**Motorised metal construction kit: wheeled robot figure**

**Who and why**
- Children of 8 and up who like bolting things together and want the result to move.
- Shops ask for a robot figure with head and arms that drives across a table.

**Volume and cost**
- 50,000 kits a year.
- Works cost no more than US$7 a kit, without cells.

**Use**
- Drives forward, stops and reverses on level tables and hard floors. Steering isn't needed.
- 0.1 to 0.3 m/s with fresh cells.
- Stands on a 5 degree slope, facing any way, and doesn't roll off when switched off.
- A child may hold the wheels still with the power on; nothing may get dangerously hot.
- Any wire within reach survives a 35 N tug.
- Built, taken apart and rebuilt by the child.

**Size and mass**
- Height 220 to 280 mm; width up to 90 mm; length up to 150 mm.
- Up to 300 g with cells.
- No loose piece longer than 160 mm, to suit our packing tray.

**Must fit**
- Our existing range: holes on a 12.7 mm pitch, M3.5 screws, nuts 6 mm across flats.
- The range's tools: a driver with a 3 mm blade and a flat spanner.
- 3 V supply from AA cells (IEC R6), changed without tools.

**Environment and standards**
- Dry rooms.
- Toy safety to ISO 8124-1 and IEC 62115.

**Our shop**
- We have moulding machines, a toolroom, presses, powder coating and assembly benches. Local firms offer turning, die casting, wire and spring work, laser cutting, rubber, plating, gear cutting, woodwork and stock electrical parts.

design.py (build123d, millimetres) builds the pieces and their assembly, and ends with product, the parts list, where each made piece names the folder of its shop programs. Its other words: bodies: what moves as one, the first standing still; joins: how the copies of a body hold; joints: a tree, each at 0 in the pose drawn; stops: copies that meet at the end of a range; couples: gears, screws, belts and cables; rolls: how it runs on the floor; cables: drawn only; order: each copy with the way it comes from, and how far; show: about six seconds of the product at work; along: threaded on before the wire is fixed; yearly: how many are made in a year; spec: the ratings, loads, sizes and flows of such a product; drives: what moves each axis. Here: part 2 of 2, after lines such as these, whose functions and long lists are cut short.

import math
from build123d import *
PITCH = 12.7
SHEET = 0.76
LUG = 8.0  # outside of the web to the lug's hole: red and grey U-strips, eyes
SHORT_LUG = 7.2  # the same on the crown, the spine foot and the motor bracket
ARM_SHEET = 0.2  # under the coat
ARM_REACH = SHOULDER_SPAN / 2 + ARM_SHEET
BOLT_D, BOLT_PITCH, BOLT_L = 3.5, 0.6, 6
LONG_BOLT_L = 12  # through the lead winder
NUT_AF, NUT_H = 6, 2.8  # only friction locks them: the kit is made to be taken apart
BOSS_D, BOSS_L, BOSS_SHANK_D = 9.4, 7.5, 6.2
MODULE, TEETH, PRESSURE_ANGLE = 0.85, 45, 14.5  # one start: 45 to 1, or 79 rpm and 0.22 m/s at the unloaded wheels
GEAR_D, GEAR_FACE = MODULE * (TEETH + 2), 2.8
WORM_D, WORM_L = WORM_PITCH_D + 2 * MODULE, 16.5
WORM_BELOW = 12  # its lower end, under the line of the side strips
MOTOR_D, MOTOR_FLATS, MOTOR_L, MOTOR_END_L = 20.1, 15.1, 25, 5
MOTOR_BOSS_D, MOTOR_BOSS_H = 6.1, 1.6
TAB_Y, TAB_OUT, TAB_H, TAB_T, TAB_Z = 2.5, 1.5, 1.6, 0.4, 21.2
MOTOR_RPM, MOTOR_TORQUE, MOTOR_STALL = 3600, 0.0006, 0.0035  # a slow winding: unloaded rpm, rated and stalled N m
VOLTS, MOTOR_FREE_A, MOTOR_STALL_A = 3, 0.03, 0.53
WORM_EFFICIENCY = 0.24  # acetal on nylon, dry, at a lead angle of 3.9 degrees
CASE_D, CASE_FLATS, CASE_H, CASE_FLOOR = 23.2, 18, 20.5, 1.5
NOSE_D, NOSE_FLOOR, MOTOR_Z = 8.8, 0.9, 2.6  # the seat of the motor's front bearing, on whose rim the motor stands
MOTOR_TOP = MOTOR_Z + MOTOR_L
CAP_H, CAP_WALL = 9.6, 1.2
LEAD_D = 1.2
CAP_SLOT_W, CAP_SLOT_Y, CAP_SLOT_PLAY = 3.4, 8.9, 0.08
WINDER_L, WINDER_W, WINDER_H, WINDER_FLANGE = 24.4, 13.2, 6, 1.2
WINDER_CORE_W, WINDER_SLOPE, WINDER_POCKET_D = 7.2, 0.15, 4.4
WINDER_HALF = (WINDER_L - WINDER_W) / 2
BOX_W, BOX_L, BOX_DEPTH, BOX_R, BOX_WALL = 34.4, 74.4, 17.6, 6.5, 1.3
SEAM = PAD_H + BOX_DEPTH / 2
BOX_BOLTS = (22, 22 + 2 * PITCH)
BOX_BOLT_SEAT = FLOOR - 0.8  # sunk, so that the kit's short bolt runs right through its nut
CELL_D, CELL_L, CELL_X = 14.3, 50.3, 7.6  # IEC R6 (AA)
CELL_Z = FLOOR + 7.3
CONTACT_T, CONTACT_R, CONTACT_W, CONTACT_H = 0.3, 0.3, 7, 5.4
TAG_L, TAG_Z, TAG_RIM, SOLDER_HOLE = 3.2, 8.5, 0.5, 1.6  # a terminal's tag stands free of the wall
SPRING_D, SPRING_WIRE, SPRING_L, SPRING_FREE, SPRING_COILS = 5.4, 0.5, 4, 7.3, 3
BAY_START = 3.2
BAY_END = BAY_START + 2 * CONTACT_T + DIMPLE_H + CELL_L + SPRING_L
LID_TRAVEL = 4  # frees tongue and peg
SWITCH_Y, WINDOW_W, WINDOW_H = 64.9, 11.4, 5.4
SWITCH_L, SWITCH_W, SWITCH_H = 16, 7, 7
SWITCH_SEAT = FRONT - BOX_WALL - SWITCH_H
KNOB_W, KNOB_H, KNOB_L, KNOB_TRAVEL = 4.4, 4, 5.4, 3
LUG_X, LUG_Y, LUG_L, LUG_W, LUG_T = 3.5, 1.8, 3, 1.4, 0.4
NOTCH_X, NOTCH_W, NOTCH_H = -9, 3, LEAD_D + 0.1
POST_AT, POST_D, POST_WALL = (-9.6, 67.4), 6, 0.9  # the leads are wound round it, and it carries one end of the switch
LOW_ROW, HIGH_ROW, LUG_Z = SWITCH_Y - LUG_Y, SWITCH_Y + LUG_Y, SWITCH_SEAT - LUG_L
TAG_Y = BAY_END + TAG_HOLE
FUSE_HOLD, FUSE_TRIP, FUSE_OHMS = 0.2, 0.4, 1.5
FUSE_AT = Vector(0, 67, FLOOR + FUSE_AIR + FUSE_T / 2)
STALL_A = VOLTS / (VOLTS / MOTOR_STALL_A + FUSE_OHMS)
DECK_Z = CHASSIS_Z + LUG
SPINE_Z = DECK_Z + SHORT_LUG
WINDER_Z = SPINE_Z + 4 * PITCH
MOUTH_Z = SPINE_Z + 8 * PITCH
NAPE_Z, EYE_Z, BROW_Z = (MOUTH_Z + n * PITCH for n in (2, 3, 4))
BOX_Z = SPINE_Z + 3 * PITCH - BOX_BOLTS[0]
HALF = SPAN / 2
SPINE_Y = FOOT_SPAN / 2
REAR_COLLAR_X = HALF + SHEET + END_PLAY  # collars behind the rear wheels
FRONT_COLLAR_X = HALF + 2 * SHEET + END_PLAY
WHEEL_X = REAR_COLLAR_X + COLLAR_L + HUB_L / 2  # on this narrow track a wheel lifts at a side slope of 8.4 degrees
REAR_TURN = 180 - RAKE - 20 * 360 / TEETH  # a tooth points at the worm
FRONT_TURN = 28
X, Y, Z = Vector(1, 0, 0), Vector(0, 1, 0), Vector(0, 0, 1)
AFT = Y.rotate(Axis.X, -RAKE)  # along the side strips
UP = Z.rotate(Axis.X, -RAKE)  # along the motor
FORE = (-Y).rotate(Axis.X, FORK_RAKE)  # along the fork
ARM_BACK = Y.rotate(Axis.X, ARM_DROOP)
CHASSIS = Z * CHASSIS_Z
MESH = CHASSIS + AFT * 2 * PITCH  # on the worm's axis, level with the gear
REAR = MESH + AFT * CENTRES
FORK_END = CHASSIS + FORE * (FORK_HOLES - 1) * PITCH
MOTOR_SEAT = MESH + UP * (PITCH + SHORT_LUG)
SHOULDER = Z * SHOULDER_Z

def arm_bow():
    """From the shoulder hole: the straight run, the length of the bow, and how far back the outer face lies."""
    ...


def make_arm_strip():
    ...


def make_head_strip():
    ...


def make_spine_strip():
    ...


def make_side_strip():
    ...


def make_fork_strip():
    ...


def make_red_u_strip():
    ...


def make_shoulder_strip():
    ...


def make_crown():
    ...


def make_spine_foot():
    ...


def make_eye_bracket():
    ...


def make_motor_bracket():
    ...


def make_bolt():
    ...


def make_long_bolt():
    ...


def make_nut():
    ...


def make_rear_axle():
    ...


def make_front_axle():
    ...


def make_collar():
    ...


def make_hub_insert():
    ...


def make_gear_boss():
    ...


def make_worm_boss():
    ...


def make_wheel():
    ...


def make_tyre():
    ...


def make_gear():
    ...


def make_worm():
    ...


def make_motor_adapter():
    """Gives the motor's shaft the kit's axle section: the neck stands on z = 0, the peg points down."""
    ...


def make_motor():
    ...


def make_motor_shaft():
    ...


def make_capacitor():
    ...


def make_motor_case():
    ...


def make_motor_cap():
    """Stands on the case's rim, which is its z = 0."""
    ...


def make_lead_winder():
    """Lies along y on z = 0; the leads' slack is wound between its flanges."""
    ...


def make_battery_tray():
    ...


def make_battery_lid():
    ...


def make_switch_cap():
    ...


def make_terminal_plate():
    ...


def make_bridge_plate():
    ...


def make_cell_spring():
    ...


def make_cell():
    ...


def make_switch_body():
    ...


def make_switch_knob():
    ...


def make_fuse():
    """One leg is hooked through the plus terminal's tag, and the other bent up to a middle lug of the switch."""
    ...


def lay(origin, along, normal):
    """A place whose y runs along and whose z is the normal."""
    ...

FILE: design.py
def on_axle(centre, x, turn, way=1):
    """A place on an axle; turned end for end, the three flats still line up."""
    return Plane(centre + X * x, Y, X).location * Rot(0, 0, turn) * Rot(0, 0 if way > 0 else 180, 0)


SIDES = (1, -1)  # the robot's left, then its right
BOX = lay(Vector(0, -SPINE_Y - SHEET, BOX_Z), Z, -Y)
CASE = lay(MOTOR_SEAT, AFT, UP)
MOTOR = CASE * Pos(0, 0, MOTOR_Z)
WORM = Plane(MESH - UP * WORM_BELOW, AFT, UP).location
GEAR_TURN = REAR_TURN + 120
BAY_FOOT = BOX * lay(Vector(0, BAY_START, CELL_Z), Z, Y)
BAY_HEAD = BOX * lay(Vector(0, BAY_END, CELL_Z), Z, -Y)
SWITCH = BOX * Pos(0, SWITCH_Y, SWITCH_SEAT)
WINDER = lay(Vector(0, SPINE_Y + SHEET, WINDER_Z), Z, Y)
ARM_LAP = ARM_BACK * ARM_SHEET  # the right arm laps over the left, by the play of its shoulder bolt
ARM_JOINT = SHOULDER + ARM_LAP + ARM_BACK * arm_bow()[2]

# Each bolt: the point under its head, the way its head faces, and what it clamps
BOLTS = {
    "foot": (Z * (DECK_Z + SHEET), Z, 2 * SHEET),
    "rear spine": (Vector(0, SPINE_Y - SHEET, SPINE_Z), -Y, 2 * SHEET),  # the kit's driver reaches it through the hole of the front lug
    "front spine": (Vector(0, -SPINE_Y - SHEET, SPINE_Z), -Y, 2 * SHEET),  # the kit's flat spanner holds its nut from the side
    "shoulders": (SHOULDER + Y * LUG, Y, 2 * SHEET),
    "nape": (Vector(0, LUG, NAPE_Z), Y, 2 * SHEET),
    "mouth": (Vector(0, -LUG, MOUTH_Z), -Y, 2 * SHEET),
    "arms": (ARM_JOINT, ARM_BACK, 2 * ARM_SHEET),
}
for n, y in enumerate(BOX_BOLTS):
    BOLTS[f"box {n}"] = ((BOX * Pos(0, y, BOX_BOLT_SEAT)).position, -Y, BOX_BOLT_SEAT + SHEET)
for s in SIDES:
    BOLTS[f"chassis {s}"] = (CHASSIS + X * s * (HALF + 2 * SHEET), X * s, 3 * SHEET)
    BOLTS[f"bracket {s}"] = (MESH + X * s * (HALF + SHEET), X * s, 2 * SHEET)
    BOLTS[f"motor {s}"] = (MOTOR_SEAT + X * s * PITCH + UP * CASE_FLOOR, UP, CASE_FLOOR + SHEET)  # a blade of up to 4 mm passes the bulge
    BOLTS[f"arm {s}"] = (SHOULDER + X * s * ARM_REACH, X * s, SHEET + ARM_SHEET)
    for name, z, sheets in (("jaw", MOUTH_Z, 2), ("cheek", NAPE_Z, 2), ("eye", EYE_Z, 3), ("brow", BROW_Z, 2)):
        BOLTS[f"{name} {s}"] = (Vector(s * (HALF + SHEET), 0, z), X * s, sheets * SHEET)


def facing(point, way):
    return Plane(point, Y if abs(way.X) > 0.5 else X, way).location


if __name__ == "__main__":
    head_strip, spine_strip, side_strip, fork_strip = make_head_strip(), make_spine_strip(), make_side_strip(), make_fork_strip()
    red_u, eye, arm, bolt, nut = make_red_u_strip(), make_eye_bracket(), make_arm_strip(), make_bolt(), make_nut()
    wheel, tyre, insert, collar = make_wheel(), make_tyre(), make_hub_insert(), make_collar()
    terminal, spring, cell = make_terminal_plate(), make_cell_spring(), make_cell()
    hubs = [on_axle(FORK_END, 0, FRONT_TURN), on_axle(REAR, WHEEL_X, REAR_TURN), on_axle(REAR, -WHEEL_X, REAR_TURN, -1)]
    assembly = Compound(children=[
        lay(Z * DECK_Z, X, -Z) * red_u,  # Red U-strip-1
        lay(Vector(0, LUG, NAPE_Z), X, -Y) * red_u,  # Red U-strip-2
        lay(Vector(0, -LUG, MOUTH_Z), X, Y) * red_u,  # Red U-strip-3
        lay(Z * DECK_Z, Y, Z) * make_spine_foot(),  # Spine foot-1
        *[lay(CHASSIS + X * s * HALF, AFT, X * s) * side_strip for s in SIDES],  # Side strip
        *[lay(CHASSIS + X * s * (HALF + SHEET), FORE, X * s) * fork_strip for s in SIDES],  # Fork strip
        lay(MOTOR_SEAT, X, -UP) * make_motor_bracket(),  # Motor bracket-1
        *[lay(Vector(0, s * SPINE_Y, SPINE_Z), Z, Y * s) * spine_strip for s in SIDES],  # Spine strip
        lay(SHOULDER + Y * LUG, X, -Y) * make_shoulder_strip(),  # Shoulder strip-1
        lay(SHOULDER + X * ARM_REACH, ARM_BACK, -X) * arm,  # Arm strip-1
        lay(SHOULDER - X * ARM_REACH + ARM_LAP, ARM_BACK, X) * arm,  # Arm strip-2
        *[lay(Vector(s * HALF, 0, MOUTH_Z), Z, X * s) * head_strip for s in SIDES],  # Head strip
        lay(Z * (BROW_Z + SHORT_LUG), X, -Z) * make_crown(),  # Crown-1
        *[lay(Vector(s * (HALF - SHEET), -LUG, EYE_Z), X * -s, Y) * eye for s in SIDES],  # Eye bracket
        *[facing(point, way) * Rot(0, 0, 25 * n) * bolt for n, (point, way, grip) in enumerate(BOLTS.values())],  # Bolt
        *[facing(point - way * grip, -way) * nut for point, way, grip in BOLTS.values()],  # Nut
        WINDER * make_lead_winder(),  # Lead winder-1
        WINDER * Pos(0, 0, WINDER_H) * make_long_bolt(),  # Long bolt-1
        WINDER * Location((0, 0, -SHEET), (180, 0, 0)) * nut,  # Nut
        CASE * make_motor_case(),  # Motor case-1
        CASE * Pos(0, 0, CASE_H) * make_motor_cap(),  # Motor cap-1
        MOTOR * make_motor(),  # Motor-1
        MOTOR * make_motor_shaft(),  # Motor shaft-1
        MOTOR * Location((MOTOR_FLATS / 2 + 0.85, 0, TAB_Z - 0.3), (90, 0, 0)) * make_capacitor(),  # Capacitor-1
        WORM * make_worm(),  # Worm-1
        WORM * Pos(0, 0, WORM_L) * make_worm_boss(),  # Worm boss-1
        WORM * Pos(0, 0, WORM_L + BOSS_L) * make_motor_adapter(),  # Motor adapter-1
        on_axle(REAR, 0, REAR_TURN) * make_rear_axle(),  # Rear axle-1
        on_axle(REAR, -GEAR_FACE / 2, GEAR_TURN) * make_gear(),  # Gear-1
        on_axle(REAR, -GEAR_FACE / 2, GEAR_TURN, -1) * make_gear_boss(),  # Gear boss-1
        hubs[0] * make_front_axle(),  # Front axle-1
        *[on_axle(FORK_END, s * FRONT_COLLAR_X, FRONT_TURN, s) * collar for s in SIDES],  # Collar
        *[on_axle(REAR, s * REAR_COLLAR_X, REAR_TURN, s) * collar for s in SIDES],  # Collar
        *[hub * insert for hub in hubs],  # Hub insert
        *[hub * Rot(0, 0, turn) * wheel for hub, turn in zip(hubs, (0, 0, 90))],  # Wheel
        *[hub * tyre for hub in hubs],  # Tyre
        BOX * make_battery_tray(),  # Battery tray-1
        BOX * make_battery_lid(),  # Battery lid-1
        BOX * make_switch_cap(),  # Switch cap-1
        SWITCH * make_switch_body(),  # Switch body-1
        SWITCH * make_switch_knob(),  # Switch knob-1
        BOX * Pos(FUSE_AT) * make_fuse(),  # Fuse-1
        BAY_FOOT * make_bridge_plate(),  # Bridge plate-1
        *[BAY_HEAD * Pos(s * CELL_X, 0, 0) * terminal for s in SIDES],  # Terminal plate
        *[end * Pos(CELL_X, 0, CONTACT_T) * spring for end in (BAY_FOOT, BAY_HEAD)],  # Cell spring
        *[end * Pos(CELL_X, 0, CONTACT_T + SPRING_L) * cell for end in (BAY_FOOT, BAY_HEAD)],  # Cell
    ])


def made(folder, material, finish, **more):
    return {"folder": folder, "material": material, "finish": finish, **more}


GREY, RED, YELLOW, BLACK = "#c3c4ca paint", "#c0281a paint", "#eebf0c paint", "#232326 paint"
RED_PLASTIC, YELLOW_PLASTIC, BLACK_PLASTIC = "#d62a16 plastic", "#ecd010 plastic", "#29292c plastic"
MOTOR_NAME = f"small brushed DC motor 130, 3 V, {MOTOR_RPM} rpm, 0.12 A, side terminals, knurled shaft"
FUSE_NAME = f"resettable PTC fuse, radial leads, holds {FUSE_HOLD} A, trips at {FUSE_TRIP} A, {FUSE_OHMS} ohm, 60 V"
SWITCH_NAME = "slide switch DPDT on-off-on, 16 x 7, 3 mm travel, solder lugs, 1 A 12 V"


def xyz(v):
    return [round(c, 4) for c in v]


def put(copies, way, travel):
    return {"put": copies if isinstance(copies, list) else [copies], "from": xyz(way), "travel": travel}


def bolted(*names):
    """The steps that put these bolts in and run their nuts on."""
    steps = []
    for name in names:
        n, way = list(BOLTS).index(name) + 1, BOLTS[name][1]
        steps += [put(f"Bolt-{n}", way, BOLT_L + 0.5), put(f"Nut-{n}", -way, BOLT_L - BOLTS[name][2] + 0.3)]
    return steps


def each_side(name):
    return [f"{name} {s}" for s in SIDES]


def wheel_group(n, way):
    return {"group": f"wheel {n}", "steps": [{"put": [f"Wheel-{n}"]}, put(f"Hub insert-{n}", -way, 15), put(f"Tyre-{n}", way, 15)]}


def wire(d, colour, *points):
    """A wire through points (place, heading), all on the frame."""
    return {"d": d, "finish": f"{colour} plastic", "through": [["frame", xyz(at), xyz(Vector(way).normalized())] for at, way in points]}


def inside(place, *points):
    """Points (place, heading) given in a unit's own coordinates."""
    return [((place * Pos(at)).position, (place * Pos(way)).position - place.position) for at, way in points]


def wound(centre, radius, start, end, z0, z1, half=0.0):
    """Points of a lead that runs round a post from one angle to another and climbs from z0 to z1; half draws the post out along y."""
    count, way, points = round(abs(end - start) / 45), math.copysign(1, end - start), []
    for n in range(count + 1):
        out = X.rotate(Axis.Z, start + (end - start) * n / count)
        at = Vector(centre) + out * radius + Y * math.copysign(half, out.Y) + Z * (z0 + (z1 - z0) * n / count)
        points.append((at, Z.cross(out) * way))
    return points


def through_box(side, z):
    """A lead goes one and a third times round the post, and out through the notch."""
    notch = [((NOTCH_X + side * 0.7, y, SEAM + NOTCH_H / 2), (0, 1, 0)) for y in (BOX_L - 2, BOX_L - 0.4)]
    return wound(POST_AT, (POST_D + LEAD_D) / 2 + 0.06, -90, -585, z, z + 4.2) + notch


def through_cap(side, radius, end):
    """A lead drops through the roof, and runs over the motor's end and round its rear bearing."""
    x, y, z = side * LEAD_D / 2, CAP_SLOT_Y + 0.8, MOTOR_TOP + LEAD_D / 2
    drop = [((x, y, CASE_H + CAP_H + 0.3), (0, 0, -1)), ((x, y, z + 0.8), (0, 0, -1)), ((x - 0.2, CAP_SLOT_Y, z), (-0.4, -0.9, 0))]
    return drop + wound((0, 0), radius, 150, end, z, z)


# No lead is pinched. It turns 540 degrees inside the box and over 300 inside the cap, so a pull of 35 N is under 1 N and 4 N at the solder
TAB_TOP = MOTOR_Z + TAB_Z + TAB_H / 2
ON_BEARING, ON_WINDER = (MOTOR_BOSS_D + LEAD_D) / 2, (WINDER_CORE_W + LEAD_D) / 2
YELLOW_LEAD = [
    *inside(BOX, ((-LUG_X - 0.6, LOW_ROW, LUG_Z + 0.2), (-1, 0.1, -0.7)), *through_box(-1, 5.3)),
    ((-14, -19, 155.6), (-1, -0.25, 0)), ((-27, -22.5, 143), (-0.4, 0.1, -1)), ((-29.4, -15, 127.6), (0.2, 0.8, -0.7)), ((-21, 2, 121.4), (0.7, 0.7, 0.1)),
    *inside(WINDER, *wound((0, 0), ON_WINDER + LEAD_D, 67.5, 607.5, 2, 4, WINDER_HALF)),
    ((0, 11.6, 100.8), (0.2, 0.7, -0.7)), ((2, 22, 100.6), (0.3, 1, 0)), ((5.6, 32, 99.8), (0.3, 1, -0.25)),
    *inside(CASE, ((8.8, -10.6, 35.6), (0, -0.1, -1)), ((4.4, -11, 31.4), (-1, 0, 0)), ((-2.2, -6.4, 33), (-0.3, 1, 0.3)), ((-1.2, 4.4, 35.4), (0.3, 1, -0.1)),
            *through_cap(1, ON_BEARING, 315), ((7.2, 1.2, MOTOR_TOP + 0.6), (1, 0.6, -0.2)), ((8.4, TAB_Y, TAB_TOP), (0, 0.2, -1))),
]
BLUE_LEAD = [
    *inside(BOX, ((-LUG_X - 0.6, HIGH_ROW, LUG_Z + 0.2), (-0.4, -1, -0.4)), *through_box(1, 6.5)),
    ((-13.5, -18.3, 156.7), (-1, -0.2, 0)), ((-28, -21.5, 143.4), (-0.4, 0.1, -1)), ((-29.6, -14.1, 128.8), (0.2, 0.8, -0.7)), ((-20.6, 2.4, 120.2), (0.7, 0.7, 0)),
    *inside(WINDER, *wound((0, 0), ON_WINDER, 67.5, 697.5, 2, 4.1, WINDER_HALF)),
    ((-7.4, 13, 111), (0, 1, 0)), ((-2, 17.6, 108.8), (0.8, 0.7, -0.4)), ((3, 24, 105.2), (0.3, 1, -0.45)), ((4, 32.4, 100.8), (0.15, 1, -0.45)),
    *inside(CASE, ((7.4, -12.2, 35.2), (0.1, -0.1, -1)), ((3.4, -12.4, 31), (-1, 0, 0)), ((-3.5, -6.6, 32.3), (-0.3, 1, 0.3)), ((-2.3, 4.4, 34.6), (0.3, 1, -0.1)),
            *through_cap(-1, ON_BEARING + LEAD_D, 285), ((7.2, -3, MOTOR_TOP + 0.6), (1, 0.3, -0.2)), ((8.4, -TAB_Y, TAB_TOP), (0, 0.1, -1))),
]
LOW_LINK, HIGH_LINK = LUG_Z + 1, LUG_Z + 2.2  # the links are soldered high on the lugs, clear of the fuse
LINKS = [  # the minus terminal round the switch's post to a middle lug, and the crossed pair that reverses the motor
    ("black", ((CELL_X, TAG_Y, TAG_Z), (0.6, 0.3, 0.7)), ((9.6, SWITCH_Y, HIGH_LINK), (0, 1, 0)), ((5, HIGH_ROW + 2.2, HIGH_LINK), (-1, 0, 0)), ((0, HIGH_ROW, HIGH_LINK), (-0.7, -0.7, 0))),
    ("yellow", ((-LUG_X, LOW_ROW, LOW_LINK), (1, 0.7, 0)), ((0, SWITCH_Y, LOW_LINK), (1, 0.4, 0)), ((LUG_X, HIGH_ROW, LOW_LINK), (1, 0.7, 0))),
    ("blue", ((-LUG_X, HIGH_ROW, HIGH_LINK), (1, -0.7, 0)), ((0, SWITCH_Y, HIGH_LINK), (1, -0.4, 0)), ((LUG_X, LOW_ROW, HIGH_LINK), (1, -0.7, 0))),
]

product = {
    "name": "Metal construction kit wheeled robot",
    "yearly": 50000,
    "pieces": {
        "Head strip": made("head_strip", "steel DC01", GREY),
        "Spine strip": made("spine_strip", "steel DC01", GREY),
        "Side strip": made("side_strip", "steel DC01", YELLOW),
        "Fork strip": made("fork_strip", "steel DC01", YELLOW),
        "Red U-strip": made("red_u_strip", "steel DC01", RED),
        "Shoulder strip": made("shoulder_strip", "steel DC01", GREY),
        "Crown": made("crown", "steel DC01", BLACK),
        "Spine foot": made("spine_foot", "steel DC01", BLACK),
        "Eye bracket": made("eye_bracket", "steel DC01", BLACK),
        "Motor bracket": made("crown", "steel DC01", BLACK),
        "Arm strip": made("arm_strip", "spring steel", RED, flexible=True),
        "Rear axle": made("rear_axle", "cold-heading steel C10C", "nickel"),
        "Front axle": made("front_axle", "cold-heading steel C10C", "nickel"),
        "Wheel": made("wheel", "ABS", RED_PLASTIC),
        "Tyre": made("tyre", "TPE", "black rubber"),
        "Hub insert": made("hub_insert", "TPU", BLACK_PLASTIC),
        "Collar": made("collar", "TPU", BLACK_PLASTIC),
        "Gear": made("gear", "PA6", "#12995a plastic"),
        "Gear boss": made("gear_boss", "TPU", BLACK_PLASTIC),
        "Worm": made("worm", "acetal (POM)", YELLOW_PLASTIC),
        "Worm boss": made("worm_boss", "TPU", BLACK_PLASTIC),
        "Motor adapter": made("motor_adapter", "PA6", BLACK_PLASTIC),
        "Motor case": made("motor_case", "ABS", YELLOW_PLASTIC),
        "Motor cap": made("motor_cap", "ABS", YELLOW_PLASTIC),
        "Lead winder": made("lead_winder", "ABS", YELLOW_PLASTIC),
        "Battery tray": made("battery_tray", "ABS", BLACK_PLASTIC),
        "Battery lid": made("battery_lid", "ABS", BLACK_PLASTIC),
        "Switch cap": made("switch_cap", "ABS", RED_PLASTIC),
        "Terminal plate": made("terminal_plate", "brass C260", "nickel", flexible=True),
        "Bridge plate": made("bridge_plate", "brass C260", "nickel", flexible=True),
        "Cell spring": made("cell_spring", "spring steel", "nickel"),
        "Bolt": {"bought": "pan head screw M3.5x6, cross recess, JIS B 1111", "material": "steel", "finish": "nickel", "grams": 0.75,
                 "threads": [{"male": True, "d": BOLT_D, "pitch": BOLT_PITCH, "from": [0, 0, 0], "to": [0, 0, -BOLT_L]}]},
        "Long bolt": {"bought": "pan head screw M3.5x12, cross recess, JIS B 1111", "material": "steel", "finish": "nickel", "grams": 1.1,
                      "threads": [{"male": True, "d": BOLT_D, "pitch": BOLT_PITCH, "from": [0, 0, 0], "to": [0, 0, -LONG_BOLT_L]}]},
        "Nut": {"bought": "hexagon nut M3.5, ISO 4032", "material": "steel", "finish": "nickel", "grams": 0.47,
                "threads": [{"male": False, "d": BOLT_D, "pitch": BOLT_PITCH, "from": [0, 0, 0], "to": [0, 0, NUT_H]}]},
        "Motor": {"bought": MOTOR_NAME, "material": "steel", "finish": "zinc steel", "grams": 16.6},
        "Motor shaft": {"bought": MOTOR_NAME, "material": "steel", "finish": "steel", "grams": 0.8},
        "Capacitor": {"bought": "ceramic capacitor 100 nF 50 V, axial leads", "material": "ceramic", "finish": "#d9a03c plastic", "grams": 0.05},
        "Switch body": {"bought": SWITCH_NAME, "material": "zinc steel", "finish": "blackened steel", "grams": 1.6},
        "Switch knob": {"bought": SWITCH_NAME, "material": "pom", "finish": BLACK_PLASTIC, "grams": 0.2},
        "Fuse": {"bought": FUSE_NAME, "material": "epoxy", "finish": "#d9a03c plastic", "grams": 0.25},
        "Cell": {"bought": "CELL AA", "grams": 23},
    },
    "bodies": {
        "frame": ["Red U-strip-1"],
        "rotor": ["Motor shaft-1", "Motor adapter-1", "Worm boss-1", "Worm-1"],
        "rear wheels": ["Rear axle-1", "Gear-1", "Gear boss-1", "Collar-3", "Collar-4", "Hub insert-2", "Hub insert-3", "Wheel-2", "Wheel-3", "Tyre-2", "Tyre-3"],
        "front wheel": ["Front axle-1", "Collar-1", "Collar-2", "Hub insert-1", "Wheel-1", "Tyre-1"],
        "knob": ["Switch knob-1"],
    },
    "joins": [
        ["Motor adapter-1", "Motor shaft-1", "press"], ["Worm boss-1", "Motor adapter-1", "press"], ["Worm boss-1", "Worm-1", "snap"],
        ["Gear boss-1", "Gear-1", "snap"], ["Gear boss-1", "Rear axle-1", "press"],
        *[[f"Collar-{n}", axle_copy, "press"] for n, axle_copy in enumerate(2 * ["Front axle-1"] + 2 * ["Rear axle-1"], 1)],
        *[[f"Hub insert-{n}", axle_copy, "press"] for n, axle_copy in enumerate(["Front axle-1"] + 2 * ["Rear axle-1"], 1)],
        *[[f"Hub insert-{n}", f"Wheel-{n}", "snap"] for n in (1, 2, 3)],
        *[[f"Tyre-{n}", f"Wheel-{n}", "press"] for n in (1, 2, 3)],
        ["Motor-1", "Motor case-1", "press"], ["Motor cap-1", "Motor case-1", "glue"], ["Capacitor-1", "Motor-1", "solder"],
        ["Switch cap-1", "Battery tray-1", "glue"],
        ["Battery lid-1", "Switch cap-1", "snap"],
        *[[plate, "Battery tray-1", "clamp"] for plate in ("Bridge plate-1", "Terminal plate-1", "Terminal plate-2")],
        ["Cell spring-1", "Bridge plate-1", "solder"], ["Cell spring-2", "Terminal plate-1", "solder"],
        ["Fuse-1", "Terminal plate-2", "solder"], ["Fuse-1", "Switch body-1", "solder"],
    ],
    "joints": [
        {"name": "rear axle", "type": "hinge", "on": "frame", "moves": "rear wheels", "at": xyz(REAR), "axis": [1, 0, 0]},
        {"name": "motor", "type": "hinge", "on": "frame", "moves": "rotor", "at": xyz(MOTOR_SEAT), "axis": xyz(UP)},
        {"name": "front axle", "type": "hinge", "on": "frame", "moves": "front wheel", "at": xyz(FORK_END), "axis": [1, 0, 0]},
        {"name": "switch", "type": "slide", "on": "frame", "moves": "knob", "at": xyz((SWITCH * Pos(0, 0, SWITCH_H)).position), "axis": [1, 0, 0],
         "range": [-KNOB_TRAVEL, KNOB_TRAVEL]},
    ],
    "stops": [{"joint": "switch", "at": s * KNOB_TRAVEL, "between": ["Switch knob-1", "Switch body-1"]} for s in SIDES],
    "couples": [{"follows": "motor", "drive": "rear axle", "ratio": TEETH, "between": ["Worm-1", "Gear-1"]}],
    "drives": [{"joint": "rear axle", "by": ["Motor-1", "Motor shaft-1"], "rated": round(MOTOR_TORQUE * TEETH * WORM_EFFICIENCY, 4),
                "peak": round(MOTOR_STALL * STALL_A / MOTOR_STALL_A * TEETH * WORM_EFFICIENCY, 3),
                "speed": round(MOTOR_RPM * 6 / TEETH * (1 - MOTOR_FREE_A * FUSE_OHMS / VOLTS))}],
    "rolls": {"along": [0, -1, 0], "wheels": [["front axle", "Tyre-1"], ["rear axle", "Tyre-2"], ["rear axle", "Tyre-3"]], "driven_by": "rear axle"},
    # Supply: one rail of 3 V from two AA cells in series; 0.12 A running, which the fuse holds.
    # Stalled, motor and fuse pass 0.42 A; the fuse then warms and holds that under 0.4 A. A short in the leads trips it.
    # Plus through the fuse, and minus by the black link, to the switch's middle lugs; switch to the motor by the yellow and blue leads (26 AWG).
    # The switch is the only driver and the only stop: forward, off, reverse. There is no brake, encoder, sensor or board.
    "cables": [wire(LEAD_D, "yellow", *YELLOW_LEAD), wire(LEAD_D, "blue", *BLUE_LEAD), *[wire(0.9, colour, *inside(BOX, *points)) for colour, *points in LINKS]],
    "order": [
        # In the works. Contacts, fuse, switch, links and leads are soldered on the bench, and go into the tray as one harness.
        {"group": "bridge", "steps": [{"put": ["Bridge plate-1"]}, put("Cell spring-1", Z, 5)]},
        {"group": "minus terminal", "steps": [{"put": ["Terminal plate-1"]}, put("Cell spring-2", -Z, 5)]},
        {"group": "harness", "steps": [{"put": ["Terminal plate-2"]}, put("Fuse-1", Y, 10), put(["Switch body-1", "Switch knob-1"], -Y, 10)]},
        {"group": "box", "steps": [{"put": ["Battery tray-1"]}, put("@bridge", -Y, 15), put("@minus terminal", -Y, 15), put("@harness", -Y, 15), put("Switch cap-1", -Y, 15)]},
        # The leads are soldered to the bare motor and laid in the cap's slot; box and motor go into the kit wired together.
        {"group": "motor", "steps": [{"put": ["Motor-1", "Motor shaft-1"]}, put("Capacitor-1", X, 5), put("Motor case-1", -UP, 45), put("Motor cap-1", UP, 15),
                                     put("Motor adapter-1", -UP, 10)]},
        {"group": "worm", "steps": [{"put": ["Worm-1"]}, put("Worm boss-1", UP, 15)]},
        {"group": "gear", "steps": [{"put": ["Gear-1"]}, put("Gear boss-1", -X, 10)]},
        wheel_group(1, X), wheel_group(2, X), wheel_group(3, -X),
        # By the builder
        {"put": ["Red U-strip-1"]}, put("Spine foot-1", Z, 10), *bolted("foot"),
        put("Spine strip-1", Y, 10), *bolted("rear spine"),
        put("Lead winder-1", Y, 10), put("Long bolt-1", Y, LONG_BOLT_L + 0.5), put(f"Nut-{len(BOLTS) + 1}", -Y, LONG_BOLT_L - WINDER_H),
        *[step for n, s in enumerate(SIDES, 1) for step in (put(f"Side strip-{n}", X * s, 10), put(f"Fork strip-{n}", X * s, 10), *bolted(f"chassis {s}"))],
        put("@gear", AFT, 30), put("Rear axle-1", -X, 70), put("Collar-3", X, 25), put("Collar-4", -X, 25),
        {"group": "drive", "steps": [{"put": ["Motor bracket-1"]}, put("@motor", UP, 25), *bolted(*each_side("motor")), put("@worm", -UP, 20)]},
        # The worm is slid back into the gear and eased off before the bracket is bolted; the wheels, which hide these bolts, come after.
        {"put": ["@drive"], "path": [xyz(AFT * -3), xyz(UP * 40)]}, *bolted(*each_side("bracket")),
        put("@wheel 2", X, 20), put("@wheel 3", -X, 20),

        put("@wheel 1", -Y, 40), put("Front axle-1", -X, 60), put("Collar-1", X, 10), put("Collar-2", -X, 10),
        put("Shoulder strip-1", Y, 20), *bolted("shoulders"), put("Red U-strip-2", Y, 20), *bolted("nape"),
        {"group": "chest", "steps": [{"put": ["Spine strip-2"]}, put("@box", -Y, 10), *bolted("box 0", "box 1"), put("Red U-strip-3", -Y, 20), *bolted("mouth")]},
        put("@chest", -Y, 30), *bolted("front spine"),
        *[step for n, s in enumerate(SIDES, 1) for step in (put(f"Head strip-{n}", X * s, 10), *bolted(f"jaw {s}", f"cheek {s}"))],
        put("Crown-1", Z, 50), *bolted(*each_side("brow")),
        *[step for n, s in enumerate(SIDES, 1) for step in (put(f"Eye bracket-{n}", -Y, 20), *bolted(f"eye {s}"))],
        put("Arm strip-1", X, 45), *bolted("arm 1"), put("Arm strip-2", -X, 45), *bolted("arm -1", "arms"),
        put("Cell-1", -Y, 20), put("Cell-2", -Y, 20), {"put": ["Battery lid-1"], "path": [[0, 0, -LID_TRAVEL], [0, -20, 0]]},
    ],
    "show": [
        {"move": {"switch": KNOB_TRAVEL}, "seconds": 0.4}, {"move": {"rear axle": 1080}, "seconds": 2.4, "steady": True},
        {"move": {"switch": -KNOB_TRAVEL}, "seconds": 0.8}, {"move": {"rear axle": 0}, "seconds": 2.4, "steady": True}, {"move": {"switch": 0}, "seconds": 0.4},
    ],
    "spec": {"grams": 270, "size": [80.5, 130, 247], "volts": VOLTS},
}
